Subject: Radio-controlled firefighting robots, framework tender

Our regional fire authority buys for 40 brigades. Crews cannot get near enough to burning warehouses, tunnels and fuel stores. We need 100 tracked firefighting robots a year, each with a water cannon, driven and aimed by radio from a portable console with live video. An engine supplies the water through two 65 mm hoses, whose inlet couplings have G 2 1/2 threads.

The cannon must pass 40 L/s at 8 bar, throw 50 m, and change from a straight jet to a 90 degree fog. It must aim 40 degrees to each side and up to 70 degrees. At no setting the operator can reach, powered or not, may the recoil tip the robot or slide it on concrete with a friction of 0.55.

It must drive at 1.2 m/s, clear 70 mm of debris, climb a 20 degree ramp, and drag 20 m of each charged hose over level concrete. One charge must give half an hour of driving and two hours of standing at work. Our chargers suit 48 V and an installed load of 2.2 kW.

It must pass an 800 mm doorway with the cannon ahead, and fit a vehicle bay 1.35 m long and 1.2 m high. Our tail lift takes 260 kg, console included. Electrical enclosures must meet IP65. The robot stands outside in frost after use, and stations must be able to change a track with hand tools.

The ceiling is EUR 30,000 each, with no separate payment for tooling. We expect a normal special-vehicle maker: painting, machining, tube bending, pressing, plate cutting, welding and electrical assembly in house or nearby, with suppliers of forgings, mouldings, gears, castings, rubber, heat treatment and circuit boards.

The designer's answer:

**Design decisions**

1. **The recoil sets the lowest jet.** At 8 bar water leaves at √(2 × 800,000 / 1,000) = 40 m/s, so 40 L/s pushes back with 1,600 N.
   - A level jet at a friction of 0.55 needs 1,600 / (0.55 × 9.81) = 297 kg. Ballast therefore breaks the 260 kg limit. Folding legs would hold, but the robot would have to stop and set them.
   - I stop the nozzle at 30 degrees. The recoil then splits into 1,386 N rearward and 800 N downward. At the design mass of 205 kg, less 3 kg for the console, the tracks need 1,386 / (1,980 + 800) = 0.50.
   - The rearward part acts 488 mm up and tips with 676 N m. The downward part, 473 mm ahead of the rear wheels, gives back 378 N m. The weight must supply the other 298 N m, so its centre must lie 0.15 m ahead of those wheels. The 18 kg battery goes low in the nose.
   - A welded lug meets the lever pin at 30 degrees. It works without power, which a software limit does not.

2. **The water pipe loops round so that the jet stays central.** Two plain elbows side by side, each of 55 mm radius, would put the jet at least 110 mm off the pan axis. The recoil would then twist the pan with 1,386 × 0.11 = 152 N m. A side loop brings the water to the tilt joint from the right and leaves the jet on the centre line.
   - The loop is stainless 304: three cast bends, a cast pan housing and a turned tilt socket, welded together. One large casting would need a long, twisted core. At 12 bar the 5.5 mm wall carries only 1.2 × 74 / 11 = 8 MPa.
   - The base and outlet elbows are A356, hard-anodised where they meet the stainless steel.
   - Both joints turn on pairs of 75 × 95 × 10 bearings, with two O-rings each and weep holes that show a leak. The nearer tilt bearing has the worst load: 1,600 × 118 / 37 = 5.1 kN, plus its share of 3.5 kN of water thrust.

3. **Aiming holds itself.** A 60-tooth bronze wheel and a single-start worm turn the pan. The lead angle of 3.2 degrees locks it, so no brake is needed. At 42% efficiency a 1.6 N m gearmotor gives 40 N m at 24 degrees a second; 10 mm of jet offset would ask 14 N m.
   - A 1,000 N screw actuator tilts the elbow. Its shortest lever, at 80 degrees, is 48 mm, which gives 48 N m. The recoil passes through the tilt axis, so the actuator works only against weight and friction.

4. **One sliding sleeve makes jet and fog.** The baffle's face is a 100 degree cone. The ring gap, 6 to 7 mm wide, has about 1,210 mm² at its narrowest section, against 1,000 mm² of water at 40 m/s. Run out, the sleeve turns the cone forward, which takes 1,600 × (1 − cos 50°) = 570 N. A 1,200 N actuator leaves room for seal friction.

5. **Sprung wheels keep the tracks on rubble.** Fixed wheels would be simpler, but a stone under one would unload its neighbours, and the recoil needs their grip. Each side has three arms with coil-over dampers. The wheels rise 24 mm, the front one 39. The middle and rear dampers stop after 21 mm: at 24 the tail would miss the 70 mm of debris by about 3 mm with these arms up and the front ones down. Aluminium wheel discs run in pairs astride the track's guide horns.

6. **The drive is sized by the hoses.** Forty metres of charged hose at 3.7 kg/m drags with about 870 N at a friction of 0.6. Rolling, at 8% of the weight of up to 235 kg, adds about 180 N.
   - Two 1 kW motors through 30:1 reducers give 88 N m each on a pitch radius of 133.7 mm: 1,316 N together, at 100 rpm and 1.4 m/s.
   - Each sprocket shaft has its own two 6206 bearings, so the reducer bears no track tension. With 3 kN of track pull the outer bearing carries 3 × 80 / 40 = 6 kN.
   - The 8 N m brakes could hold 3.6 kN at the tracks, and the reducers, rated at 200 N m, 3.0 kN, against 1.39 kN of recoil.

7. **The hull is a welded box under a screwed deck.** The EUR 30,000 ceiling and the lack of tooling money rule out moulded or die-cast shells. Laser-cut plate needs no tools: 6 mm S355 sides carry the running gear, and 3 mm sheet closes the rest. The deck squeezes 3 mm of closed-cell sponge to 2. The fuses and the deck's plugs sit behind a hatch in the tail.

8. **A lost link stops the robot.** The stop button, the console or a broken link drops the contactor, the brakes and the monitor relay. Drive and monitor have separate CAN buses, so a burnt monitor cable does not stop the tracks. The camera's tilt axis is 1,000 mm up, over control boxes that end at 786.

**Making, at 100 a year**

- Plates and sheets: laser-cut, folded where needed, welded and coated. Flat blanks with tapped holes replace machined brackets.
- Bends, pan housing, base, outlet elbow and inlet fork: sand-cast round cores, with seats machined. Patterns are cheap enough for this volume; cast pads need 2 degrees of draft.
- Shafts, stubs, wheels, nozzle and tilt socket: turned from bar or tube.
- The socket's bearing seats and seal bore: finished after welding, because the stop lug is welded round the mouth of the same bore.
- Bought: tracks, motors, reducers, dampers, bearings, actuators, camera, battery, couplings and console case.

**Assembly and service**

1. Weld and coat the hull, deck, arms and loop.
2. Fit the anchors, idlers and arms. Discs are pressed onto each arm at the bench, while their hubs are open.
3. Fit the tail's switches and the fuse shelf. Lower the drives in and fit the shafts and sprockets from outside.
4. Wind on the tracks. An idler slides back 35 mm, which gives the belt 50 mm to spare where its horns need 43.
5. Fit the tray and battery, close the deck, and plug in its leads through the hatch.
6. Build up the monitor from its base. Clamp the nozzle actuator's collar once the threads are tight.
7. Push in the feed pipe, which floats 2 mm at each end. Bolt on the fork and camera, and test at 12 bar.

**Check against the brief**

- 40 L/s at 8 bar: to be tested. The 65 mm bore runs at 12 m/s, and each velocity head costs 0.7 bar.
- 50 m throw: to be tested.
- Inlets: met, two 65 mm couplings on G 2 1/2 threads.
- Radio control and live video: to be tested.
- Fog: met by the cone, 100 degrees; the spray is to be tested.
- Aim: met, 45 degrees to each side and 80 up, against 40 and 70.
- Recoil: sliding met by calculation with the jet straight ahead, 0.50 against 0.55, or 0.45 if the robot comes out at 235 kg. Aimed aside, the jet also twists the robot on its tracks; the grip for that is still to be worked out. Tipping to be tested, once the centre of mass is measured.
- Speed: met, 1.4 m/s against 1.2.
- Debris: missed by about 1 mm under the nose when the front arms are fully up and the rear ones fully down. Before release the front dampers must stop 2 mm sooner: their wheels then rise 35 mm instead of 39, and the nose gains about 4. The bump stop for that shorter stroke is still to be worked out, and the model has the longer one. Elsewhere met by calculation: 105 mm under the screw heads when level. With the rear arms fully up and the front ones fully down, the last screws under the tail sink 24 × (1 + 246 / 585) = 34 mm and keep 105 − 34 = 71.
- Ramp: met for pull, about 960 N of 1,316 at 235 kg; stability to be tested.
- Hoses: met by calculation, 1,050 N of 1,316.
- Charge: met by calculation for a new, warm pack. Driving at 2.4 kW takes 1.2 kWh and standing at about 200 W takes 0.4, of 1.92 kWh. Aged to 80% it holds only 1.54, so it must be larger or be renewed sooner; the loss in frost must be added.
- 48 V: met. 2.2 kW: missed by about 6 W, at about 2,206 W. Rated power is 2,000 W for the motors, 120 for the monitor drives, 50 for the brakes, 21 for camera and radio, and about 15 for relay coils and the second receiver; the battery covers the higher peaks. The water valve that a stop needs is not in this sum. The drivers must hold the motors to less power; the hoses need only 1,050 × 1.2 = 1,260 W at the tracks.
- Doorway: met, 710 mm of 800.
- Bay: met, 1.20 m of 1.35 with the nozzle at 30 degrees and its sleeve out; 1.06 m high, of 1.2.
- Mass: not shown yet. The design figure is 205 kg, but adding up the pieces suggests nearer 235 kg of the 260 allowed, without the water valve; to be weighed.
- IP65 and frost: to be tested. Two automatic drains empty the low points.
- Track change: met by the idler's travel; to be tried with station tools.
- Price: not costed. Parts, work and patterns must be added up against the EUR 30,000.

I accept one weak spot: the deck must come off, monitor and all, to renew the battery or a drive. Three others stay open. There is no jet below 30 degrees; the buyer has yet to say if that serves in tunnels. The damper springs reach an estimated 830 MPa at full stroke, so they must be peened and preset, and their fatigue life worked out. The tilt bearings need checking against their maker's static rating.

One I do not accept, and count as missed: the water is shut off only at the pump, so after a stop the jet plays on, even on someone in its path. Before release the feed needs a valve that every stop closes, slowly enough to spare the hoses. It also needs a drain on the monitor's side, or the water shut in there would freeze. The model has neither. Still to be worked out are the closing time, what drives the valve when the power fails, where the drain finds the lowest point, and what holds the valve in a floating feed pipe against 3.5 kN when it is shut.

design.py (build123d, millimetres) builds the pieces and their assembly, and ends with product, the parts list, where each made piece names the folder of its shop programs. Its other words: bodies: what moves as one, the first standing still; joins: how the copies of a body hold; joints: a tree, each at 0 in the pose drawn; stops: copies that meet at the end of a range; loops: pins that close a linkage; couples: gears, screws, belts and cables; springs: their two ends; cables: drawn only; order: each copy with the way it comes from, and how far; show: about six seconds of the product at work; beside: lies by the product; bends: pressed aside as the other moves; yearly: how many are made in a year; spec: the ratings, loads, sizes and flows of such a product; drives: what moves each axis; tools: tool points with their payload. Part 1 of 5:

FILE: design.py
"""Tracked firefighting robot with a water monitor, a pan-and-tilt camera and a suitcase console.

z is up, +x points to the robot's rear, and its left side is -y.
"""

import math
from functools import cache

from build123d import *


# ---- Hull -------------------------------------------------------------------------------------------------------------
SHEET, PLATE = 3, 6
BEND_R = 4
EDGE_BREAK = 0.3  # filed by hand on the outer panels that are too large to tumble
HULL_Y = 190  # outer face of each side
FLOOR_Z, GLACIS_X, NOSE_DEPTH, TAIL_KNEE = 110, -390, 90, (453, 328)
TAIL_X, TAIL_Z = 520, 245  # the upright rear face
DECK_Z, DECK_SLOPE = 352, 4  # height of the deck over x = 0; it rises toward the rear
DECK_FRONT, DECK_REAR = -519, 348  # measured along the deck
GASKET, GASKET_GAP = 2, 1.6  # solid seals of the waterway, free and squeezed
SPONGE, SPONGE_GAP = 3, 2  # closed-cell EPDM under deck and lids, free and squeezed
FRAME_TOP = -SHEET - SPONGE_GAP
FRAME_RAIL, CROSS_W, CROSS_T = 25, 35, 20
DECK_SCREW_EDGE, DECK_SCREWS_ALONG, DECK_SCREWS_ACROSS = 13, 9, 5
MONITOR_BOLTS = [(-169, 37), (-75, 55)]  # along the deck, and to each side
DECK_GLANDS = {"monitor": (60, 95, 12), "camera": (216, 95, 16), "pressure": (262, 95, 12), "stop": (216, -95, 12), "video": (262, -95, 12)}  # place and thread, under the housing
PANEL_Z, RELEASE_Y, ISOLATOR_Y, CHARGER_Y, TAIL_AERIAL, BREATHER = 205, -64, 0, 52, (-140, 228), (120, 205)  # on the tail
TOW_Y, TOW_Z, TOW_T = 168, 150, 10
HATCH, HATCH_RIM, HATCH_SCREWS_ACROSS = (100, 336), 16, 5  # in the tail's steep slope, over the fuses and the plugs of the deck's leads

# ---- Running gear: places are (x, z) ----------------------------------------------------------------------------------
TRACK_Y, TRACK_W, TRACK_LINKS, CARCASS, TREAD = 280, 150, 36, 16, 16
CORE_H, HORN_H, CORD = 9.5, 20, 2.2  # CORD: the pitch line, over the inner face
ROAD_WHEEL_D, ROLLER_D, IDLER_D = 130, 120, 180
DISC_W, DISC_GAP, HUB_H, HUB_D, WEB_Z, BACK_DEPTH, RIM_W = 35, 50, 41, 62, 31, 26, 7
WHEEL_Z = CARCASS + TREAD + ROAD_WHEEL_D / 2
IDLER, ROLLER, SPROCKET = (-424, 295), (-75, 329), (427, 191)
PIVOTS = [(-224, 151), (-139, 183), (99, 211)]
LEAD_WHEEL_X, ARM_L, ARM_EYE, LEAD_EYE = -336, 175, (143, 24), (-188, 46)
BOSS_D, BOSS_Y, BOSS_L, CLEVIS, EYE_HOLE = 56, 252, 48, 14, 8.2
CAP_D, CAP_PCD = 56, 46
STUB_PCD, STUB_PILOT = 52, 20
STUB_JOURNAL = 19.9  # runs free in bushes whose bores close when they are pressed in
BAR, BAR_WALL, FOOT, FOOT_HOLES = 30, 4, (44, 80, 8), (22, 60)
ANCHOR_X, LUG_REACH = (-244, -48, 189), (-31, 42, 31)
DAMPER_L, DAMPER_STROKE, ROD_SEAT = (140, 115, 115), (24, 21, 21), 21  # behind the front arm, a longer stroke would let the tail sink below 70
DAMPER_TUBE, DAMPER_NECK, PRELOAD_TRAVEL = 24, 16, 3  # the thread ends where the nut has gone 3 further
BUMP_L, BUMP_SQUEEZE = 24, 10  # the bump rubber takes the last 10 of the stroke
EYE_D, EYE_BUSH, EYE_SHANK = 19, (12, 14), 25  # each eye turns with its bush on a clamped sleeve, which a plain shank carries
COILS = {"Spring": (42, 5.5, 5, 72, 81), "Front spring": (46, 7, 7, 97, 111)}  # outside, wire, active coils, fitted and free length; the front one also bears the track's pull
SEAT_D, SEAT_T, SEAT_SPIGOT = 46, 6, (30.5, 4)  # a spigot on each seat centres the spring's ground end
WHEEL_BEARINGS = {"3204": (20, 47, 49.5, 1.85), "3205": (25, 52, 55, 2.15)}  # double-row: bore, outside, and the circlip's groove
BEARING_AT, BEARING_W, WHEEL_FIT = 6, 20.6, 0.025  # from a disc's inner face; an N7 seat, which grips to 65 C and leaves a C3 bearing its play
SLIDE_T, SLIDE_ENDS, SLIDE_BOLTS, IDLER_ROOT = 12, (-72, 52), [(-25, -34), (25, -58)], 32
SLIDE_SLACK, SLIDE_TAKE_UP = 35, 15  # rearward to change a track, forward to tension it
JACK_X, JACK_Y, JACK_Z, JACK_L = IDLER[0] + SLIDE_ENDS[1] + SLIDE_SLACK + 2, 200, 285, 80
TEETH, ROOT_R, TIP_R, TOOTH_T, SPROCKET_T, SPROCKET_PCD = 12, 122, 140, 12, 15, 76
HUB_RING_R, RING_R = 57, (86, 97)
REDUCER, REDUCER_BOLTS, MOTOR_Z, DRIVE_RATIO = 110, 84, -61, 30
HOUSING_L, COVER_PCD, SHAFT_END, PILOT_D, PILOT_L = 58, 73, 88, 70, 10
SHAFT_KEYS = [(-60, 63, 0), (SHAFT_END - 10, 36, 0), (SHAFT_END - 10, 36, 180)]  # middle, length and angle of the keyways; the sprocket's two run out at the end

# ---- Housing, pedestal, camera ----------------------------------------------------------------------------------------
HOUSE_TOP, HOUSE_W, HOUSE_FRONT, HOUSE_TOE, HOUSE_REAR = 520, 280, 8, -70, 323
HOUSE_T = 2.5  # walls of housing and pedestal
REAR_T, REAR_GLAND = 8, (112, -20)  # the plate that takes the pull of the hoses
PEDESTAL_X, PEDESTAL_W, PEDESTAL_TOP, PEDESTAL_GROMMET = 216, 140, 833, (50, 779)
STOP_Z, VIDEO_Z, HAND_HOLE = 775, 630, 96  # stop button and video aerial on the pedestal's rear face, and the way to their nuts
CAMERA_BOLTS, CAMERA_PCD, CAMERA_Z, CAMERA_D, CAMERA_BASE_H, CAMERA_TILT_Z, CAMERA_PLUG = 112, 60, 851, 114, 37, 1000, 55

# ---- Waterway ---------------------------------------------------------------------------------------------------------
BORE, ELBOW_D, ELBOW_R, DRAFT = 65, 86, 55, 2
FEED_Z, PAN_X = 445, -127
SPIGOT_D, SEAL_BORE, GROOVE_D, GROOVE_W = 75, 75.1, 70.2, 4.15  # for O-rings 70 x 3
SPIGOT_BORE, SPIGOT_CORE = 62, 57  # bored true to the outside, from the cored size
SWIVEL_SEALS, SPIGOT_NOSE, BEARING_FIT = (8.5, 15), 22, 0.02  # beyond the bearings; seats are tight on outer rings
SWIVEL_SEAT = 95 - BEARING_FIT  # for 6815 bearings
CLIP_ROOM, WEEP_D = 3.5, 3  # from the circlip's room, between a swivel's seals and its bearings, holes let a leak out
THREAD_D, THREAD_PITCH = 76, 2  # the nozzle's M76 x 2
HOSE_D, HOSE_PITCH = 75.184, 2.309  # G 2 1/2 to ISO 228, for the hose couplings
SOCKET_END, SOCKET_DEPTH, FORK_SOCKET, FEED_FLOAT = 105, 36, 29, 2  # the feed pipe floats at each end, to take up the weldments' scatter
PAN_HOUSING_Z, PAN_HOUSING_H, PAN_BEARINGS = 504, 110, (522, 574)
WORM_Z, MODULE, WHEEL_TEETH, WORM_D, WHEEL_FACE, BACKLASH = 562, 1.5, 60, 27, 18, 0.08
WORM_X = (MODULE * WHEEL_TEETH + WORM_D) / 2
WORM_LEAD, WORM_THREAD, LEAD_ANGLE = math.pi * MODULE, 18, math.degrees(math.atan(MODULE / WORM_D))
TUNNEL, TUNNEL_HALF, TUNNEL_BOLTS = 48, 45, 36
MESH_WINDOW, MESH_WINDOW_X = (52, 40, 22), 33  # length, width and height of the slot that opens the pan bore to the tunnel with blunt edges, and its middle
RING_H, RING_SCREWS = 17, (60, 180, 300)
GREASE, GREASE_R = [(270, 547), (180, 572)], 58  # angle round the pan axis and height; radius of their bosses
PAN_STOP_Z, PAN_STOP_D = 538, 8
LOOP_D, LOOP_WALL, LOOP_R, LOOP_DRAIN_Y = 85, 5.5, 85, 166
TILT_X, TILT_Z, ELEVATION, ELEVATION_MAX, PAN_RANGE = -241, 488, 40, 80, 48  # the pan's stops lie 3 degrees beyond the controller's limits
ELEVATION_MIN, STOP_LUG_Y = 30, 64
LOOP_CORNERS = [(PAN_X, 0, 733), (PAN_X, 212, 661), (TILT_X, 268, TILT_Z)]
SOCKET_Y, SOCKET_D, TILT_BEARINGS, ELBOW_FACE = 59, 106, (76, 113), 58
LEVER_R, LEVER_ANGLE, LEVER_PIN_D, ACTUATOR_Y, ACTUATOR_PIN = 72, 38, 24, 100, (-20, 620)
OUTLET_S, BARREL_END, BODY_END, WEB = 72, 170, 328, (285, 305)  # along the jet from the tilt axis
SLEEVE_S, SLEEVE_L, BAFFLE_EDGE, BAFFLE_END = 215, 147, 335, 378
FOG, STRAIGHT_JET = -15, 25  # the sleeve's travel: drawn back, its lip clears a cone of 100 degrees; run out, its bore reaches 20 past where the water meets it
SLEEVE_BORE, JET_LIP, MOUTH_DEPTH = 88.1, (87, 8), 25  # the last 8 of the bore close in at 4 degrees, so that the ring of water joins ahead of the baffle
PUSHER_R, PUSHER_ANGLE, PUSHER_S, POST_S, POST_R = 84, -45, 184, 315, 62.5
SLEEVE_D, POST_W, POST_FOOT = 128, 20, (74, 24)  # the post's foot: radius of its top, and angle of its screw from the actuator
COLLAR_T, COLLAR_D, COLLAR_SLIT, COLLAR_SCREWS = 20, 97, 46, [(0, -9), (0, 9)]  # the slit's angle from the actuator
FORK_SPLIT, FORK_ANGLE, BRANCH_L, FORK_D, FORK_BOLTS = 72, 28, 115, 90, (72, 104)
BOX, BOX_X, BOX_Y, BOX_Z, BOX_BOLTS = (88, 155, 74), -64, (39, 187), 708, [(0, -40), (0, 22)]
BOX_LID_SCREWS, BOX_FLOOR, BOX_WALL, BOX_CORNER = (77, 144), 8, 4, 16
BOX_THREAD = 5.3  # depth of the board spacers' blind threads, which leave the floor watertight
BOX_SEAMS, BOX_SEAM = (6, 59), (1, 0.5)  # behind the front, over the top and both flanks; width and depth
BOX_GLANDS = [(-13, 35), (13, 35), (-13, 59), (13, 59)]  # across and behind the box's front
KEY_SWITCH, BOX_AERIAL = (46, 36), 38
HANDLE, HANDLE_Y, HANDLE_L, HANDLE_SCREWS = (-134, 783), 62, 122, [(-145, 751), (-123, 751)]
BRACKET_END, END_SCREWS = 210, [(-88, 706), (-88, 733)]

# ---- Electrics ---------------------------------------------------------------------------------------------
BATTERY, BATTERY_X, STRAP_X, STRAP_Y, RAIL_T, CHOCK = (220, 270, 150), -268, (-340, -222), 153, 8, (120, 34)
PAD_T, PAD_GAP = 5, 3.5  # sponge, free and squeezed
TRAY_Z, TRAY_T, TRAY_X, TRAY_W = 253, 4, (-25, 312), 300
PILLARS = [(-12, -138), (-12, 138), (300, -36), (300, 36)]
SHELF_X, SHELF_ROW, SOCKET_ROW, SHELF_PILLARS = (418, 500), 455, 444, [(493, -101), (493, 101), (427, 14)]  # at the tray's height, behind the hatch
TRAY_UNITS = {  # places, size, and distance between the two fixing holes
    "Motor driver": ([(228, -98), (228, 98)], (136, 90, 45), 148),
    "Converter 24 V": ([(72, 108)], (100, 80, 39), 112),
    "Logic converter": ([(17, -10)], (60, 56, 26), 72),
    "Converter 12 V": ([(104, -112)], (60, 56, 26), 72),
    "Radio": ([(228, 0)], (90, 56, 22), 102),
    "Contactor": ([(22, -92)], (44, 44, 56), 56),
}
SHELF_UNITS = {
    "Fuse holder": ([(SHELF_ROW, -86)], (44, 24, 24), 56),
    "Branch fuse": ([(SHELF_ROW, -112), (SHELF_ROW, -136)], (36, 20, 22), 48),
    "Monitor relay": ([(SHELF_ROW, 87)], (36, 28, 32), 48),
    "Monitor fuse": ([(SHELF_ROW, 138)], (36, 20, 22), 48),
    "Receiver fuse": ([(SHELF_ROW, 114)], (36, 20, 22), 48),
}
UNITS = TRAY_UNITS | SHELF_UNITS
TERMINALS = {name: 2 if "fuse" in name.lower() else 5 if name in ("Motor driver", "Radio") else 3 for name in UNITS}
DECK_PLUGS = {"stop": ("Stop plug", -56), "video": ("Video plug", -28), "monitor": ("Monitor plug", 0), "camera": ("Camera lead plug", 28), "pressure": ("Sensor plug", 56)}  # each with a key of its own
LEAD_SLACK = 110  # each of the deck's leads runs so far forward before it turns back, so that its plug can be drawn out of the hatch
MAIN_BOARD, MAIN_BOARD_AT, MAIN_BOARD_HOLES = (110, 100), (104, -16), (102, 92)
MONITOR_BOARD, MONITOR_BOARD_HOLES, MONITOR_BOARD_AT = (64, 100), (56, 92), -14
MAIN_PLUGS = {"supply": (-36, 41), "monitor": (-21, 41), "right driver": (12, 41), "right brake": (32, 41), "contactor": (-34, -41), "left driver": (12, -41), "left brake": (32, -41),
              "relay": (-4, 41), "pressure": (-12, -41), "stop": (46, -14), "radio": (46, 12)}
MONITOR_PLUGS = {"supply": (0, -38), "nozzle": (-19, -25), "tilt": (-1, -25), "pan": (18, -25), "key": (8, 43)}
BRIDGE_Y, SINK_W, GAP_PAD, GAP_PAD_GAP = -13, 12, 2, 1.5  # the three bridges lie in a row, and lose their heat through a pad to a rib in the box's floor
BOARD_T, SPACER_H = 1.6, 10

# ---- Console ----------------------------------------------------------------------------------------------------------
CASE, CASE_AT, CASE_YAW, LID_H, LID_OPEN = (350, 265, 115), (502, -781), -65, 38, 108
PANEL, PANEL_TOP, PANEL_SCREWS = (322, 237), 92, (296, 211)
SCREEN, SCREEN_AT, STICKS, CONSOLE_STOP = (196, 124), (-22, 40), [(-98, -66), (92, -66)], (120, 62)
PACK, PACK_AT, PACK_SPAN = (140, 76, 40), (0, 20), 154
SCREEN_CUT, GAUGE, GAUGE_CUT = (174, 108), (68, 30), (50, 22)
SCREEN_SCREWS, GAUGE_SCREWS, STICK_SCREWS, STICK_D = (184, 65), [(-29.5, 0), (29.5, 0)], (50, 45), 54
GAUGE_AT, BUTTON_AT, CONSOLE_AERIALS = (120, 12), (120, -24), [(-139, -6), (-139, 40)]
SELECTOR_AT = (-139, -40)  # gives the right stick to the monitor or to the camera
TOGGLES, CONSOLE_CHARGER = {"Jet switch": (-35, -100), "Lamp switch": (0, -100)}, (35, -100)

PITCH = {3: 0.5, 4: 0.7, 5: 0.8, 6: 1, 8: 1.25, 10: 1.5, 12: 1.5}  # M12 is the glands' fine thread
CLEAR = {3: 3.4, 4: 4.5, 5: 5.5, 6: 6.6, 8: 9, 10: 11, 12: 12.5, 16: 16.5, 22: 22.5}
PANEL_NUTS = {6: (0.75, 9, 2.5), 12: (1.5, 15, 3), 16: (1, 19, 3), 22: (1.5, 27, 4)}  # pitch, across flats, height
GLANDS = {12: (15, 16.7, 22, 12, 6), 16: (19, 21.2, 25, 15.2, 10)}  # across flats, cap nut, height, neck, largest cable
UPRIGHT = (Align.CENTER, Align.CENTER, Align.MIN)
HANGING = (Align.CENTER, Align.CENTER, Align.MAX)


# ---- Places that follow from the sizes --------------------------------------------------------------------------------
def polar(r, angle, centre=(0, 0)):
    return centre[0] + r * math.cos(math.radians(angle)), centre[1] + r * math.sin(math.radians(angle))


def turned(point, angle, centre=(0, 0)):
    return polar(math.hypot(*point), math.degrees(math.atan2(point[1], point[0])) + angle, centre)


def less(a, b):
    return a[0] - b[0], a[1] - b[1]


def grid(w, h, centre=(0, 0)):
    return [(centre[0] + i * w / 2, centre[1] + j * h / 2) for i in (-1, 1) for j in (-1, 1)]


def circle_of(pcd, count=4, start=45, centre=(0, 0)):
    return [polar(pcd / 2, start + k * 360 / count, centre) for k in range(count)]


def on_deck(along, above=0.0):
    return turned((along, above), DECK_SLOPE, (0, DECK_Z))


def deck_height(x):
    return DECK_Z + x * math.tan(math.radians(DECK_SLOPE))


def facing(origin, z_dir, x_dir=None):
    return Plane(origin, x_dir=x_dir, z_dir=z_dir).location


DECK = Pos(0, 0, DECK_Z) * Rot(0, -DECK_SLOPE, 0)
FRAME_UNDER = FRAME_TOP - PLATE
BELLY_LINE = [on_deck(DECK_FRONT, FRAME_UNDER), on_deck(DECK_FRONT, -NOSE_DEPTH), (GLACIS_X, FLOOR_Z), (TAIL_X - SHEET, FLOOR_Z)]
TAIL_LINE = [(TAIL_X, FLOOR_Z), (TAIL_X, TAIL_Z), TAIL_KNEE, on_deck(DECK_REAR + 1.3, FRAME_TOP)]
DECK_L, DECK_MID = DECK_REAR - DECK_FRONT, (DECK_REAR + DECK_FRONT) / 2
DECK_SCREWS = [(DECK_MID + (DECK_L - 2 * DECK_SCREW_EDGE) * (i / (DECK_SCREWS_ALONG - 1) - 0.5), 2 * (HULL_Y - DECK_SCREW_EDGE) * (j / (DECK_SCREWS_ACROSS - 1) - 0.5))
               for i in range(DECK_SCREWS_ALONG) for j in range(DECK_SCREWS_ACROSS) if i in (0, DECK_SCREWS_ALONG - 1) or j in (0, DECK_SCREWS_ACROSS - 1)]
DECK_SCREWS.remove(max(DECK_SCREWS, key=lambda p: (p[0], -abs(p[1]))))  # none under the inlet fork, where no key would reach it
MONITOR_HOLES = [(along, side * y) for along, y in MONITOR_BOLTS for side in (-1, 1)]
HATCH_SCREWS = [(side * (HATCH[0] - HATCH_RIM) / 2, (HATCH[1] - HATCH_RIM) * (k / (HATCH_SCREWS_ACROSS - 1) - 0.5)) for side in (-1, 1) for k in range(HATCH_SCREWS_ACROSS)]
ON_SLOPE = facing(((TAIL_X + TAIL_KNEE[0]) / 2, 0, (TAIL_Z + TAIL_KNEE[1]) / 2), (TAIL_KNEE[1] - TAIL_Z, 0, TAIL_X - TAIL_KNEE[0]), (TAIL_X - TAIL_KNEE[0], 0, TAIL_Z - TAIL_KNEE[1]))
ARM_ANGLES = [0] + [-math.degrees(math.asin((z - WHEEL_Z) / ARM_L)) for _, z in PIVOTS[1:]]
WHEELS = [(LEAD_WHEEL_X, WHEEL_Z)] + [polar(ARM_L, a, p) for a, p in zip(ARM_ANGLES[1:], PIVOTS[1:])]
EYES = [turned(eye, a, p) for eye, a, p in zip((LEAD_EYE, ARM_EYE, ARM_EYE), ARM_ANGLES, PIVOTS)]
PINS = [(x + reach, eye[1] + math.sqrt(length**2 - (x + reach - eye[0]) ** 2)) for x, reach, eye, length in zip(ANCHOR_X, LUG_REACH, EYES, DAMPER_L)]
ANCHORS = [(x, pin[1]) for x, pin in zip(ANCHOR_X, PINS)]
HOUSE_LEAN = math.degrees(math.atan2(HOUSE_FRONT - HOUSE_TOE, HOUSE_TOP - deck_height(HOUSE_TOE)))
JET = facing((TILT_X, 0, TILT_Z), (-math.cos(math.radians(ELEVATION)), 0, math.sin(math.radians(ELEVATION))), (0, 1, 0))
LEVER = (-LEVER_R * math.sin(math.radians(LEVER_ANGLE)), LEVER_R * math.cos(math.radians(LEVER_ANGLE)))  # y and z on the outlet elbow


def lever_pin(elevation):
    return polar(LEVER_R, 180 - elevation - LEVER_ANGLE, (TILT_X, TILT_Z))


ACTUATOR_SHORT, ACTUATOR_DRAWN, ACTUATOR_LONG = (math.dist(ACTUATOR_PIN, lever_pin(e)) for e in (ELEVATION_MAX, ELEVATION, ELEVATION_MIN))


def loop_bends():
    """Start, middle and end of each bend of the loop, from the pan housing to the tilt socket."""
    corners = [Vector(PAN_X, 0, PAN_HOUSING_Z), *map(Vector, LOOP_CORNERS), Vector(TILT_X, 0, TILT_Z)]
    bends = []
    for before, corner, after in zip(corners, corners[1:], corners[2:]):
        back, on = (before - corner).normalized(), (after - corner).normalized()
        half = math.radians(back.get_angle(on)) / 2
        bends.append((corner + back * (LOOP_R / math.tan(half)), corner + (back + on).normalized() * (LOOP_R / math.sin(half) - LOOP_R), corner + on * (LOOP_R / math.tan(half))))
    return bends


LOOP_START, LOOP_END_Y = Vector(PAN_X, 0, PAN_HOUSING_Z + PAN_HOUSING_H), 146
LOOP_END = Vector(TILT_X, LOOP_END_Y, TILT_Z)


def bump_angle(k):
    """How far arm k swings until its bump rubber is squeezed home, in degrees."""
    a, b = math.dist(PIVOTS[k], EYES[k]), math.dist(PIVOTS[k], PINS[k])
    corner = lambda c: math.degrees(math.acos((a * a + b * b - c * c) / (2 * a * b)))
    return corner(DAMPER_L[k]) - corner(DAMPER_L[k] - DAMPER_STROKE[k])


def swing_of(pin, eyes):
    """How far a strut on pin turns about +y while its other end passes through eyes, from the first of them."""
    start = Vector(*less(eyes[0], pin))
    angles = [start.get_signed_angle(Vector(*less(eye, pin))) for eye in eyes]
    return [min(angles), max(angles)]


# ---- Sketches and features that many pieces share ---------------------------------------------------------------------
def outline(corners, plane=Plane.XY):
    """A sketch through corners (x, y) or (x, y, radius)."""
    if sum(a[0] * b[1] - b[0] * a[1] for a, b in zip(corners, corners[1:] + corners[:1])) < 0:
        corners = corners[::-1]
    with BuildSketch(plane) as sketch:
        Polygon(*[c[:2] for c in corners], align=None)
        for corner in corners:
            if len(corner) > 2:
                fillet(sketch.vertices().sort_by_distance((*corner[:2], 0))[0], corner[2])
    return sketch.sketch


def section(corners, plane=Plane.XZ):
    """The half section of a round piece through corners (diameter, z) or (diameter, z, chamfer)."""
    spots, points = [Vector(c[0] / 2, c[1]) for c in corners], []
    for k, (corner, spot) in enumerate(zip(corners, spots)):
        neighbours = (spots[k - 1], spots[(k + 1) % len(spots)])
        points += [spot + (n - spot).normalized() * corner[2] for n in neighbours] if len(corner) > 2 else [spot]
    return outline([(p.X, p.Y) for p in points], plane)


ALONG_X = Plane((0, 0, 0), x_dir=(0, 0, 1), z_dir=(0, 1, 0))  # for a half section about the x axis


def groove(d, root, start, width):
    return [(d, start), (root, start), (root, start + width), (d, start + width)]


def folded(line, thickness, plane):
    """The section of a bent sheet that lies to the left of line."""
    spots = [Vector(*p) for p in line]
    ways = [(b - a).normalized() for a, b in zip(spots, spots[1:])]
    near, far = [], []
    for k, spot in enumerate(spots):
        a, b = ways[max(k - 1, 0)], ways[min(k, len(ways) - 1)]
        left = Vector(-(a + b).Y, (a + b).X).normalized()
        other = spot + left * (thickness / left.dot(Vector(-a.Y, a.X)))
        radii = [(BEND_R + thickness,), (BEND_R,)][:: 1 if a.cross(b).Z > 0 else -1] if 0 < k < len(ways) else [(), ()]
        near.append((spot.X, spot.Y, *radii[0]))
        far.append((other.X, other.Y, *radii[1]))
    return outline(near + far[::-1], plane)


def wrapped(circles):
    """The tangent lines and arcs that a band takes counter-clockwise round circles (centre, radius)."""
    normals = []
    for (a, ra), (b, rb) in zip(circles, circles[1:] + circles[:1]):
        normals.append(math.degrees(math.atan2(b[1] - a[1], b[0] - a[0]) - math.acos((ra - rb) / math.dist(a, b))))
    edges = []
    for k, (centre, r) in enumerate(circles):
        start, sweep = normals[k - 1], (normals[k] - normals[k - 1]) % 360
        after, after_r = circles[(k + 1) % len(circles)]
        edges.append(Edge.make_three_point_arc(*[polar(r, start + sweep * f, centre) for f in (0, 0.5, 1)]))
        edges.append(Edge.make_line(polar(r, normals[k], centre), polar(after_r, normals[k], after)))
    return Wire(edges)


def holes(d, places, depth=None):
    """Holes that go down from each place, or right through."""
    with Locations(*places):
        Cylinder(d / 2, depth or 2000, align=HANGING if depth else Align.CENTER, mode=Mode.SUBTRACT)


def tapped(d, places, depth):
    """Blind threads, with their core drilled two pitches deeper."""
    holes(d, places, depth)
    holes(round(d - PITCH[d], 1), places, depth + 2 * PITCH[d])


def cut_edges(sheet, thickness):
    """The edges of a sheet's outline and cut-outs, on both its faces, without those of its round holes."""
    skins = [face for face in sheet.faces() if all(abs(edge.length - thickness) > 0.001 for edge in face.edges())]
    edges = [edge for face in skins for edge in face.edges()]
    return [edge for edge in edges if edges.count(edge) == 1 and not edge.is_closed]


def at_height(points, z):
    return [(*p, z) for p in points]


def radial(r, angle, z):
    return facing((*polar(r, angle), z), (*polar(1, angle), 0), (0, 0, 1))


def drafted(corners, half, plane=Plane.XZ):
    """A cast pad that reaches half to each side of the parting plane, with its draft."""
    face = outline(corners, plane).faces()[0]
    for way in (1, -1):
        add(Solid.extrude_taper(face if way > 0 else -face, plane.z_dir * half * way, DRAFT))


def bend_of(d):
    """A quarter bend from (0, 0, ELBOW_R), heading down, to (ELBOW_R, 0, 0), heading +x."""
    return Solid.revolve(Face(Wire.make_circle(d / 2, Plane.XY.offset(ELBOW_R))), 90, Axis((ELBOW_R, 0, ELBOW_R), (0, -1, 0)))


def spigot(root, bearing, seat_end, end):
    """Half section of a swivel's spigot: neck, seats for two 6815 bearings, circlip groove and two O-ring grooves."""
    land = SPIGOT_D - 0.2
    return [(0, root), (80, root), (80, bearing), (SPIGOT_D + 0.01, bearing), (SPIGOT_D + 0.01, seat_end), (72, seat_end), (72, seat_end + 2.65), (land, seat_end + 2.65),
            *[c for z in SWIVEL_SEALS for c in groove(land, GROOVE_D, seat_end + z, GROOVE_W)], (land, end, 0.8), (0, end)]


def spigot_bore(end, d=SPIGOT_BORE):
    """Half section of the waterway in a spigot, which narrows from the elbow's."""
    return [(0, ELBOW_R), (BORE, ELBOW_R), (d, ELBOW_R + BORE - d), (d, end), (0, end)]


def swivel_bore(depth, end, stock=0.0, seat_stock=0.0):
    """Half section of the room in a swivel's outer part: bearing seats, room for the circlip's lugs, and seal bore. Until the loop is welded, stock is left in the seal bore, and seat_stock in the seats."""
    seat = SWIVEL_SEAT - seat_stock
    return [(0, 0), (97, 0), (seat, 1 + seat_stock / 2), (seat, depth), (91, depth), (91, depth + CLIP_ROOM), (SEAL_BORE + 2, depth + CLIP_ROOM),
            (SEAL_BORE - stock, depth + CLIP_ROOM + 2 + stock), (SEAL_BORE - stock, end), (0, end)]


def female_thread(mouth, way, seat, d=THREAD_D):
    """Corners of a threaded socket from its mouth to the gasket's seat."""
    return [(d, mouth), (d, mouth + way * 15.45), (d + 1, mouth + way * 15.45), (d + 1, mouth + way * (18 + GASKET_GAP)), (seat, mouth + way * (18 + GASKET_GAP))]


def male_thread(root, way, d=THREAD_D):
    """Corners of a threaded spigot from its shoulder to its end."""
    return [(d - 3, root), (d - 3, root + way * 4.15), (d, root + way * 4.15), (d, root + way * 18, 1)]


# ---- Hull -------------------------------------------------------------------------------------------------------------
def make_hull_side(blank=False):
    outer = BEND_R + SHEET
    with BuildPart() as part:
        extrude(outline([BELLY_LINE[0], (*BELLY_LINE[1], outer), (*BELLY_LINE[2], outer), TAIL_LINE[0], (*TAIL_LINE[1], outer), (*TAIL_KNEE, outer), TAIL_LINE[3], on_deck(DECK_REAR + 0.1, FRAME_UNDER)]), PLATE)
        holes(PILOT_D + 0.2, [SPROCKET])
        holes(CLEAR[10], grid(REDUCER_BOLTS, REDUCER_BOLTS, SPROCKET) + [turned(p, 0, IDLER) for p in SLIDE_BOLTS])
        holes(STUB_PILOT + 0.2, PIVOTS)
        holes(6, [p for pivot in PIVOTS for p in circle_of(STUB_PCD, start=0, centre=pivot)] + grid(*FOOT_HOLES, ANCHORS[0]) + grid(*FOOT_HOLES, ANCHORS[2]))
        holes(CLEAR[6], grid(*FOOT_HOLES, ANCHORS[1]))
        if not blank:
            chamfer(cut_edges(part.part, PLATE), EDGE_BREAK)
    return part.part


def make_hull_belly():
    with BuildPart() as part:
        extrude(folded(BELLY_LINE, SHEET, Plane.XZ), HULL_Y - PLATE, both=True)
        holes(CLEAR[6], at_height(PILLARS + SHELF_PILLARS, FLOOR_Z + SHEET), SHEET)
    return part.part


def hatch_opening():
    with BuildSketch() as sketch:
        RectangleRounded(HATCH[0] - 2 * HATCH_RIM, HATCH[1] - 2 * HATCH_RIM, 10)
    return sketch.sketch


BLIND_NUT_HOLE = 6.4


def make_hull_tail(blank=False):
    with BuildPart() as part:
        extrude(folded(TAIL_LINE, SHEET, Plane.XZ), HULL_Y - PLATE, both=True)
        holes(CLEAR[22], [facing((TAIL_X, y, PANEL_Z), (1, 0, 0)) for y in (RELEASE_Y, ISOLATOR_Y, CHARGER_Y)], SHEET)
        holes(CLEAR[6], [facing((TAIL_X, *TAIL_AERIAL), (1, 0, 0))], SHEET)
        holes(CLEAR[12], [facing((TAIL_X, *BREATHER), (1, 0, 0))], SHEET)
        extrude(ON_SLOPE * hatch_opening(), -SHEET, mode=Mode.SUBTRACT)
        holes(BLIND_NUT_HOLE, [ON_SLOPE * Pos(*p) for p in HATCH_SCREWS], SHEET)
        if not blank:
            chamfer(cut_edges(part.part, SHEET), EDGE_BREAK)
    return part.part


def make_hatch(blank=False):
    with BuildPart() as part:
        with BuildSketch():
            RectangleRounded(*HATCH, HATCH_RIM / 2)
        extrude(amount=SHEET)
        holes(CLEAR[5], HATCH_SCREWS)
        if not blank:
            chamfer(cut_edges(part.part, SHEET), EDGE_BREAK)
    return part.part


def make_hatch_gasket():  # with a steel ring in each hole, as under the deck
    with BuildPart() as part:
        with BuildSketch():
            RectangleRounded(*HATCH, HATCH_RIM / 2)
            add(hatch_opening(), mode=Mode.SUBTRACT)
        extrude(amount=SPONGE)
        holes(9.6, HATCH_SCREWS)
    return part.part


def deck_frame_sketch():
    ends = [DECK_FRONT + FRAME_RAIL, *[along + way * CROSS_W / 2 for along, _ in MONITOR_BOLTS for way in (-1, 1)], DECK_REAR - FRAME_RAIL]
    with BuildSketch() as sketch:
        with Locations((DECK_MID, 0)):
            Rectangle(DECK_L, 2 * HULL_Y)
        for front, rear in zip(ends[::2], ends[1::2]):
            with Locations(((front + rear) / 2, 0)):
                RectangleRounded(rear - front, 2 * (HULL_Y - FRAME_RAIL), 6, mode=Mode.SUBTRACT)
    return sketch.sketch


def make_deck_frame():
    with BuildPart() as part:
        extrude(deck_frame_sketch(), PLATE)
        holes(6, DECK_SCREWS)
        holes(CLEAR[10], MONITOR_HOLES)
    return part.part


def make_deck_gasket():  # a steel ring, gripped in each hole, takes the screw's force
    with BuildPart() as part:
        extrude(deck_frame_sketch(), SPONGE)
        holes(9.6, DECK_SCREWS)
        holes(19.2, MONITOR_HOLES)
    return part.part


CROSS_RELIEFS = [(along - MONITOR_BOLTS[1][0], y) for along, y in DECK_SCREWS if abs(along - MONITOR_BOLTS[1][0]) < CROSS_W / 2]  # under the tips of two deck screws


def make_cross_member():  # drilled for either pair of monitor bolts
    with BuildPart() as part:
        Box(CROSS_W, 2 * (HULL_Y - PLATE - 0.2), CROSS_T, align=UPRIGHT)
        holes(10, [(0, y) for _, y in MONITOR_HOLES])
        holes(7, at_height(CROSS_RELIEFS, CROSS_T), 3)
        with Locations(*at_height(CROSS_RELIEFS, CROSS_T - 3)):
            Cone(0, 3.5, 2.1, align=HANGING, mode=Mode.SUBTRACT)
    return part.part


def make_deck(blank=False):
    with BuildPart() as part:
        with BuildSketch():
            with Locations((DECK_MID, 0)):
                RectangleRounded(DECK_L, 2 * HULL_Y, 3)
        extrude(amount=SHEET)
        holes(CLEAR[6], DECK_SCREWS)
        holes(CLEAR[10], MONITOR_HOLES)
        for along, y, d in DECK_GLANDS.values():
            holes(CLEAR[d], [(along, y)])
        if not blank:
            chamfer(cut_edges(part.part, SHEET), EDGE_BREAK)
    return part.part


def make_jack_lug():
    with BuildPart() as part:
        extrude(outline([(-15, 0), (15, 0), (15, 21, 5), (-15, 21, 5)]), SLIDE_T)
        holes(8, [(0, JACK_Y - HULL_Y)])
    return part.part


def make_tow_eye():  # for a 16 mm shackle
    with BuildPart() as part:
        extrude(outline([(0, -36), (52, -22, 20), (52, 22, 20), (0, 36)]), TOW_T)
        holes(26, [(27, 0)])
    return part.part


def make_battery_stop():
    w, h = CHOCK
    with BuildPart() as part:
        extrude(outline([(-w / 2, 0), (w / 2, 0), (w / 2, h, 8), (-w / 2, h, 8)]), PLATE)
    return part.part


def make_battery_rail():
    with BuildPart() as part:
        with BuildSketch():
            RectangleRounded(30, 2 * STRAP_Y + 20, 3)
        extrude(amount=RAIL_T)
        holes(6, [(0, -STRAP_Y), (0, STRAP_Y)])
    return part.part


def make_battery_pad():
    with BuildPart() as part:
        Box(30, BATTERY[1] - 14, PAD_T, align=UPRIGHT)
    return part.part


def make_battery_strap():
    half, top = BATTERY[1] / 2 + 0.5, BATTERY[2] + 2 * PAD_GAP
    with BuildPart() as part:
        extrude(folded([(-STRAP_Y - 10, 0), (-half, 0), (-half, top), (half, top), (half, 0), (STRAP_Y + 10, 0)], SHEET, Plane.YZ), 15, both=True)
        holes(CLEAR[6], [(0, -STRAP_Y), (0, STRAP_Y)])
    return part.part


def unit_screws(name):
    places, _, span = UNITS[name]
    return [(x + way * span / 2, y) for x, y in places for way in (-1, 1)]


def unit_plate(ends, pillars, units):
    with BuildPart() as part:
        with BuildSketch():
            with Locations((sum(ends) / 2, 0)):
                RectangleRounded(ends[1] - ends[0], TRAY_W, 8)
        extrude(amount=TRAY_T)
        holes(CLEAR[6], pillars)
        holes(4, [p for name in units for p in unit_screws(name)])
    return part.part


def make_tray():
    with BuildPart() as part:
        add(unit_plate(TRAY_X, PILLARS, TRAY_UNITS))
        holes(3, grid(*MAIN_BOARD_HOLES, MAIN_BOARD_AT))
    return part.part


def make_shelf():
    with BuildPart() as part:
        add(unit_plate(SHELF_X, SHELF_PILLARS, SHELF_UNITS))
        holes(12, [(SOCKET_ROW, y) for _, y in DECK_PLUGS.values()])
    return part.part


# ---- Wheels and suspension --------------------------------------------------------------------------------------------
def wheel_disc(d, kind="3204"):
    """One disc of a pair: dished on both faces, with the seat of its bearing and circlip."""
    bore, outside, groove_d, groove_w = WHEEL_BEARINGS[kind]
    rim, seat, floor = d - 2 * RIM_W, outside - WHEEL_FIT, BEARING_AT + BEARING_W
    with BuildPart() as part:
        revolve(section([(seat, 0, 0.6), (d, 0, 1.5), (d, DISC_W, 1.5), (HUB_D, DISC_W), (HUB_D, HUB_H, 2), (bore + 12, HUB_H, 0.5), (bore + 12, floor + 1.5), (outside - 6, floor + 1.5), (outside - 6, floor), (seat, floor),
                         *groove(seat, groove_d, BEARING_AT, -groove_w)]), Axis.Z)
        revolve(section([(HUB_D, WEB_Z), (rim - 10, WEB_Z), (rim - 10, WEB_Z + 2), (rim, WEB_Z + 2), (rim, DISC_W), (HUB_D, DISC_W)]), Axis.Z, mode=Mode.SUBTRACT)
        revolve(section([(HUB_D, 0), (rim, 0), (rim, BACK_DEPTH), (HUB_D, BACK_DEPTH)]), Axis.Z, mode=Mode.SUBTRACT)
        tapped(4, at_height(circle_of(CAP_PCD), HUB_H), 8.5)
    return part.part


def make_road_wheel():
    return wheel_disc(ROAD_WHEEL_D)


def make_carrier_roller():
    return wheel_disc(ROLLER_D)


def make_idler():
    return wheel_disc(IDLER_D, "3205")


def make_hub_cap():
    with BuildPart() as part:
        Cylinder(CAP_D / 2, SHEET, align=UPRIGHT)
        holes(CLEAR[4], circle_of(CAP_PCD))
    return part.part


SHOULDER = DISC_GAP / 2 + BEARING_AT  # from the track's middle to a wheel bearing
AXLE_END = SHOULDER + BEARING_W - 3  # short of the ring's face: the washer clamps the ring, and the inner roller passes the end


def make_wheel_axle():
    end = AXLE_END
    with BuildPart() as part:
        revolve(section([(0, -end), (20.01, -end, 0.6), (20.01, -SHOULDER), (26, -SHOULDER, 0.4), (26, SHOULDER, 0.4), (20.01, SHOULDER), (20.01, end, 0.6), (0, end)]), Axis.Z)
        tapped(8, [Pos(0, 0, end), Pos(0, 0, -end) * Rot(180, 0, 0)], 16)
    return part.part


def make_idler_axle():  # z = 0 is the track's middle; the root's chamfer takes a weld that is dressed flush, and the shoulder's corner is eased
    root, shoulder = HULL_Y + 0.5 - TRACK_Y, -SHOULDER - BEARING_W
    with BuildPart() as part:
        revolve(section([(0, root), (IDLER_ROOT, root, 4), (IDLER_ROOT, shoulder, 0.4), (25.01, shoulder, 0.8), (25.01, AXLE_END, 0.6), (0, AXLE_END)]), Axis.Z)
        tapped(8, [(0, 0, AXLE_END)], 16)
    return part.part


def make_idler_spacer():
    with BuildPart() as part:
        revolve(section([(25.5, -SHOULDER, 0.4), (IDLER_ROOT, -SHOULDER, 0.4), (IDLER_ROOT, SHOULDER, 0.4), (25.5, SHOULDER, 0.4)]), Axis.Z)
    return part.part


def make_idler_slide():
    front, rear = SLIDE_ENDS
    with BuildPart() as part:
        with BuildSketch():
            add(outline([(front, -48, 8), (-24, -72, 8), (rear, -72, 5), (rear, 4, 5), (16, 28, 20), (-16, 28, 20), (front, -20, 8)]))
            Circle(IDLER_ROOT / 2 + 0.1, mode=Mode.SUBTRACT)
            with Locations(*[(x + (SLIDE_TAKE_UP - SLIDE_SLACK) / 2, y) for x, y in SLIDE_BOLTS]):
                SlotCenterToCenter(SLIDE_SLACK + SLIDE_TAKE_UP, CLEAR[10], mode=Mode.SUBTRACT)
        extrude(amount=SLIDE_T)
    return part.part


def make_pivot_stub():
    shoulder, end = BOSS_Y - 2.1 - HULL_Y, BOSS_Y + BOSS_L - 7.8 - HULL_Y
    with BuildPart() as part:
        revolve(section([(0, -5), (STUB_PILOT - 0.05, -5, 0.6), (STUB_PILOT - 0.05, 0), (64, 0, 0.5), (64, 8, 0.8), (36, 8), (36, shoulder, 1), (STUB_JOURNAL, shoulder), (STUB_JOURNAL, end, 0.8), (0, end)]), Axis.Z)
        holes(CLEAR[6], at_height(circle_of(STUB_PCD, start=0), 8), 8)
        tapped(8, [(0, 0, end)], 16)
    return part.part


def make_arm_boss():
    with BuildPart() as part:
        revolve(section([(24, 0, 0.5), (BOSS_D, 0, 1), *groove(BOSS_D, BOSS_D - 2, 6, 2), (BOSS_D, BOSS_L, 0.5), (36, BOSS_L, 0.5), (36, BOSS_L - 10), (24, BOSS_L - 10, 0.5)]), Axis.Z)
        tapped(4, at_height(circle_of(CAP_PCD), BOSS_L), 8.5)
    return part.part


def arm_plate(corners, axle, eye):
    with BuildPart() as part:
        extrude(outline(corners), PLATE)
        holes(BOSS_D + 0.2, [(0, 0)])
        holes(26.2, [axle])
        holes(EYE_HOLE, [eye])
    return part.part


def make_trailing_plate():
    x, y = ARM_EYE
    return arm_plate([(10, -19), (ARM_L - 50, -15), (ARM_L + 22, -24, 20), (ARM_L + 22, 20, 19), (x + 14, 24, 10), (x + 8, y + 12, 9), (x - 9, y + 12, 9), (x - 14, 15, 4), (10, 19)], (ARM_L, 0), ARM_EYE)


def make_leading_plate():
    (x, y), (u, v) = LEAD_EYE, less(WHEELS[0], PIVOTS[0])
    return arm_plate([(-8, 18), (x + 12, 20, 5), (x + 12, y + 12, 11), (x - 12, y + 12, 11), (x - 12, 12, 20), (u - 12, v - 23, 20), (u + 20, v - 21, 20), (u + 40, -22, 30), (-8, -18)], (u, v), LEAD_EYE)


def anchor_plate(hole, thickness):
    with BuildPart() as part:
        with BuildSketch():
            RectangleRounded(*FOOT[:2], 5)
        extrude(amount=thickness)
        holes(hole, grid(*FOOT_HOLES))
    return part.part


def make_anchor_foot():
    return anchor_plate(CLEAR[6], FOOT[2])


def make_roller_foot():  # tapped: its screws come from inside the hull
    return anchor_plate(6, PLATE)


BAR_L = TRACK_Y + CLEVIS / 2 + PLATE + 7 - HULL_Y - FOOT[2]


def make_anchor_bar():
    with BuildPart() as part:
        with BuildSketch():
            RectangleRounded(BAR, BAR, 1)
            Rectangle(BAR - 2 * BAR_WALL, BAR - 2 * BAR_WALL, mode=Mode.SUBTRACT)
        extrude(amount=BAR_L)
    return part.part


def make_anchor_lug():
    reach = LUG_REACH[2]
    with BuildPart() as part:
        extrude(outline([(BAR / 2, -14), (reach + 12, -12, 10), (reach + 12, 12, 10), (BAR / 2, 14)]), PLATE)
        holes(EYE_HOLE, [(reach, 0)])
    return part.part


def make_roller_cheek():
    (x, y), reach = less(ROLLER, ANCHORS[1]), LUG_REACH[1]
    with BuildPart() as part:
        extrude(outline([(-BAR / 2, BAR / 2), (BAR / 2, BAR / 2), (BAR / 2, -13), (reach + 12, -12, 10), (reach + 12, 14, 14), (x + 16, y + 23, 20), (x - 28, y + 23, 20), (-BAR / 2 - 8, BAR / 2 + 10, 8)]), PLATE)
        holes(26.2, [(x, y)])
        holes(EYE_HOLE, [(reach, 0)])
    return part.part


def coil(name):
    outside, wire, _, fitted, _ = COILS[name]
    with BuildPart() as part:
        Cylinder(outside / 2, fitted, align=UPRIGHT)
        holes(outside - 2 * wire, [(0, 0)])
    return part.part


def make_spring():
    return coil("Spring")


def make_front_spring():
    return coil("Front spring")


# ---- Final drives: z = 0 is the hull's outer face ---------------------------------------------------------------------
def make_bearing_housing():  # for two 6206 bearings; its pilot passes the hull and centres the reducer
    with BuildPart() as part:
        revolve(section([(54, -PILOT_L, 0.5), (PILOT_D - 0.03, -PILOT_L, 1), (PILOT_D - 0.03, 0), (140, 0, 0.5), (140, 10, 1), (84, 10), (84, HOUSING_L, 0.5), (62 - BEARING_FIT, HOUSING_L, 0.8), (62 - BEARING_FIT, 2), (54, 2)]), Axis.Z)
        holes(CLEAR[10], at_height(grid(REDUCER_BOLTS, REDUCER_BOLTS), 10), 10)
        tapped(5, at_height(circle_of(COVER_PCD, start=0), HOUSING_L), 12)
    return part.part


def make_seal_cover():  # for a lip seal 45 x 58 x 7
    with BuildPart() as part:
        revolve(section([(54, 0, 0.4), (84, 0, 0.5), (84, 10, 0.5), (57.9, 10, 0.6), (57.9, 3), (54, 3)]), Axis.Z)
        holes(CLEAR[5], circle_of(COVER_PCD, start=0))
    return part.part


def make_drive_shaft():  # keyways for keys 8 x 7
    with BuildPart() as part:
        revolve(section([(0, -112), (29.96, -112, 1), (29.96, 1), (30.01, 2), (30.01, 18), (37, 18, 0.5), (37, 42, 0.5), (30.01, 42), (30.01, HOUSING_L), (29.99, HOUSING_L + 1), (29.99, SHAFT_END, 1), (0, SHAFT_END)]), Axis.Z)
        for middle, length, angle in SHAFT_KEYS:
            with BuildSketch(Plane.YZ.rotated((0, 0, angle)).offset(11)):
                with Locations((0, middle)):
                    SlotOverall(length, 8, rotation=90)
            extrude(amount=5, mode=Mode.SUBTRACT)
        tapped(10, [(0, 0, SHAFT_END)], 20)
    return part.part


SPROCKET_Z = TRACK_Y - TOOTH_T / 2 - HULL_Y
HUB_L, HUB_KEYWAY = 31, 18.3


def make_sprocket_hub():  # z = 0 bears on the outer bearing
    seat = SPROCKET_Z - HOUSING_L
    with BuildPart() as part:
        revolve(section([(30, 0, 0.6), (45, 0, 1.5), (45, seat - 10), (96, seat - 10, 0.5), (96, seat, 0.5), (49.8, seat), (49.8, HUB_L, 0.8), (30, HUB_L, 0.6)]), Axis.Z)
        Box(2 * HUB_KEYWAY, 8, HUB_L, align=UPRIGHT, mode=Mode.SUBTRACT)
        holes(8, circle_of(SPROCKET_PCD))
    return part.part


def sprocket_sketch():
    tooth = [(ROOT_R, 5.5, 8), (TIP_R, 11.5, 7), (TIP_R, 18.5, 7), (ROOT_R, 24.5, 8)]
    window = [(HUB_RING_R + 2, 10, 5), (RING_R[0] - 3, 7, 5), (RING_R[0] - 2, 30, 60), (RING_R[0] - 3, 53, 5), (HUB_RING_R + 2, 50, 5), (HUB_RING_R + 2, 30, 30)]
    land = 1 / math.cos(math.radians(tooth[0][1]))
    with BuildSketch() as sketch:
        add(outline([(*polar(r * (land if r == ROOT_R else 1), a + k * 360 / TEETH), round_) for k in range(TEETH) for r, a, round_ in tooth]))
        for k in range(6):
            add(outline([(*polar(r, a + k * 60), round_) for r, a, round_ in window]), mode=Mode.SUBTRACT)
    return sketch.sketch


def make_sprocket():
    with BuildPart() as part:
        extrude(sprocket_sketch(), TOOTH_T)
        with BuildSketch(Plane.XY.offset(TOOTH_T)):
            Circle(RING_R[1])
            Circle(RING_R[0], mode=Mode.SUBTRACT)
            Circle(HUB_RING_R)
        extrude(amount=SPROCKET_T - TOOTH_T)
        holes(50, [(0, 0)])
        holes(CLEAR[8], circle_of(SPROCKET_PCD))
    return part.part


def make_sprocket_cap():
    with BuildPart() as part:
        Cylinder(48, SHEET, align=UPRIGHT)
        holes(CLEAR[8], circle_of(SPROCKET_PCD))
    return part.part

# ---- Housing and pedestal ---------------------------------------------------------------------------------------------
def make_housing(blank=False):
    half = HOUSE_W / 2
    with BuildPart() as part:
        extrude(folded([(half, 300), (half, HOUSE_TOP), (-half, HOUSE_TOP), (-half, 300)], HOUSE_T, Plane.YZ), 400, both=True)
        shoulder = HOUSE_TOP - BEND_R - HOUSE_T
        extrude(outline([(HOUSE_TOE, deck_height(HOUSE_TOE)), (HOUSE_REAR, deck_height(HOUSE_REAR)), (HOUSE_REAR, HOUSE_TOP + 1), (HOUSE_FRONT - 2, HOUSE_TOP + 1), (HOUSE_FRONT - 2, shoulder - 2)], Plane.XZ),
                HOUSE_W, both=True, mode=Mode.INTERSECT)
        holes(60, [(PEDESTAL_X, 0)])  # way for the pedestal's cables
        if not blank:
            chamfer(cut_edges(part.part, HOUSE_T), EDGE_BREAK)
    return part.part


FRONT_L = (HOUSE_TOP - HOUSE_T - deck_height(HOUSE_TOE) - 1.6) / math.cos(math.radians(HOUSE_LEAN))
FRONT_PLATE = facing((HOUSE_TOE + 0.9, 0, deck_height(HOUSE_TOE) + 1.55), (-math.cos(math.radians(HOUSE_LEAN)), 0, math.sin(math.radians(HOUSE_LEAN))), (0, -1, 0)) * Pos(0, 0, -SHEET)


def make_housing_front():
    half = HOUSE_W / 2 - HOUSE_T - 0.1
    with BuildPart() as part:
        extrude(outline([(-half, 0), (-72, 0), (-72, 172, 45), (72, 172, 45), (72, 0), (half, 0), (half, FRONT_L, 6), (-half, FRONT_L, 6)]), SHEET)
    return part.part


def make_housing_rear():  # carries the inlet fork
    half, top, foot = HOUSE_W / 2 - HOUSE_T - 0.1, HOUSE_TOP - HOUSE_T - FEED_Z - 0.1, deck_height(HOUSE_REAR) - FEED_Z
    with BuildPart() as part:
        extrude(outline([(-half, foot), (half, foot), (half, top, 5), (-half, top, 5)]), REAR_T)
        holes(78, [(0, 0)])
        holes(12, [REAR_GLAND])
        holes(8, grid(*FORK_BOLTS))
    return part.part


PEDESTAL_L = PEDESTAL_TOP - PLATE - HOUSE_TOP


def make_pedestal():
    with BuildPart() as part:
        with BuildSketch():
            RectangleRounded(PEDESTAL_W, PEDESTAL_W, 4)
            RectangleRounded(PEDESTAL_W - 2 * HOUSE_T, PEDESTAL_W - 2 * HOUSE_T, 4 - HOUSE_T, mode=Mode.SUBTRACT)
        extrude(amount=PEDESTAL_L)
        holes(12, [facing((PEDESTAL_GROMMET[0], PEDESTAL_W / 2, PEDESTAL_GROMMET[1] - HOUSE_TOP), (0, 1, 0))], HOUSE_T)
        for d, z in ((22, STOP_Z), (6, VIDEO_Z)):
            holes(CLEAR[d], [facing((PEDESTAL_W / 2, 0, z - HOUSE_TOP), (1, 0, 0))], HOUSE_T)
    return part.part


def make_pedestal_top():
    with BuildPart() as part:
        with BuildSketch():
            RectangleRounded(PEDESTAL_W, PEDESTAL_W, 4)
        extrude(amount=PLATE)
        holes(6, grid(CAMERA_BOLTS, CAMERA_BOLTS))
        holes(HAND_HOLE, [(0, 0)])
    return part.part


def make_camera_plate():
    with BuildPart() as part:
        with BuildSketch():
            RectangleRounded(PEDESTAL_W - 8, PEDESTAL_W - 8, 10)
        extrude(amount=SHEET)
        holes(CLEAR[6], grid(CAMERA_BOLTS, CAMERA_BOLTS))
        holes(CLEAR[5], circle_of(CAMERA_PCD))
    return part.part


RISER_H = CAMERA_Z - PEDESTAL_TOP - SHEET


def make_camera_riser():
    with BuildPart() as part:
        revolve(section([(40, 0, 0.5), (88, 0, 0.5), (88, RISER_H - 5), (134, RISER_H - 5, 0.5), (134, RISER_H, 0.8), (40, RISER_H, 0.5)]), Axis.Z)
        holes(CLEAR[5], circle_of(CAMERA_PCD))
    return part.part


# ---- Monitor ----------------------------------------------------------------------------------------------------------
BASE_DECK = Pos(-PAN_X, 0, -FEED_Z) * DECK  # the deck as the monitor base sees it
BLOCK_H, PAW_H = 58, 18
SPIGOT_ROOT, PAN_SPIGOT_END, PAN_KEY = PAN_HOUSING_Z - 1 - FEED_Z, PAN_BEARINGS[1] + 10 + SPIGOT_NOSE - FEED_Z, (553 - FEED_Z, 36)


# Base and outlet elbow are hard-anodised, so that no bare aluminium lies wet against the stainless loop.
# The castings have R3 fillets where their bosses, feet and lugs meet the pipe; these corners are drawn sharp
def base_casting(stock=0.0):
    """The outside of the monitor base up to its spigot: elbow, inlet socket, leg block, spine, and rear foot with its saddle."""
    local = lambda along, above, *r: (*less(on_deck(along, above), (PAN_X, FEED_Z)), *r)
    (front, _), (rear, _) = MONITOR_BOLTS
    with BuildPart() as part:
        add(bend_of(ELBOW_D))
        revolve(section([(0, ELBOW_R), (ELBOW_D, ELBOW_R), (ELBOW_D, SPIGOT_ROOT), (0, SPIGOT_ROOT)]), Axis.Z)
        revolve(section([(0, ELBOW_R), (ELBOW_D, ELBOW_R), (96, ELBOW_R + 8), (96, SOCKET_END), (0, SOCKET_END)], ALONG_X), Axis.X)
        drafted([local(front - 26, -stock - 3), local(front + 26, -stock - 3), local(front + 26, BLOCK_H, 5), local(front - 26, BLOCK_H, 5)], 54)
        drafted([local(rear - 22, -stock - 3), local(rear + 22, -stock - 3), local(rear + 22, PAW_H, 4), local(rear - 22, PAW_H, 4)], 69)
        drafted([local(rear + 14, -stock - 2.8), local(rear + 28, -stock - 2.8), (ELBOW_R + 24, -24, 3), (ELBOW_R + 11, -24, 3)], 50)
        drafted([local(front + 20, -stock - 2.5), local(rear + 16, -stock - 2.5), (ELBOW_R + 25, -38), (20, -12), (-32, 42), local(front + 20, BLOCK_H - 6)], 11)
        if not stock:
            split(bisect_by=Plane(BASE_DECK), keep=Keep.TOP)
    return part.part
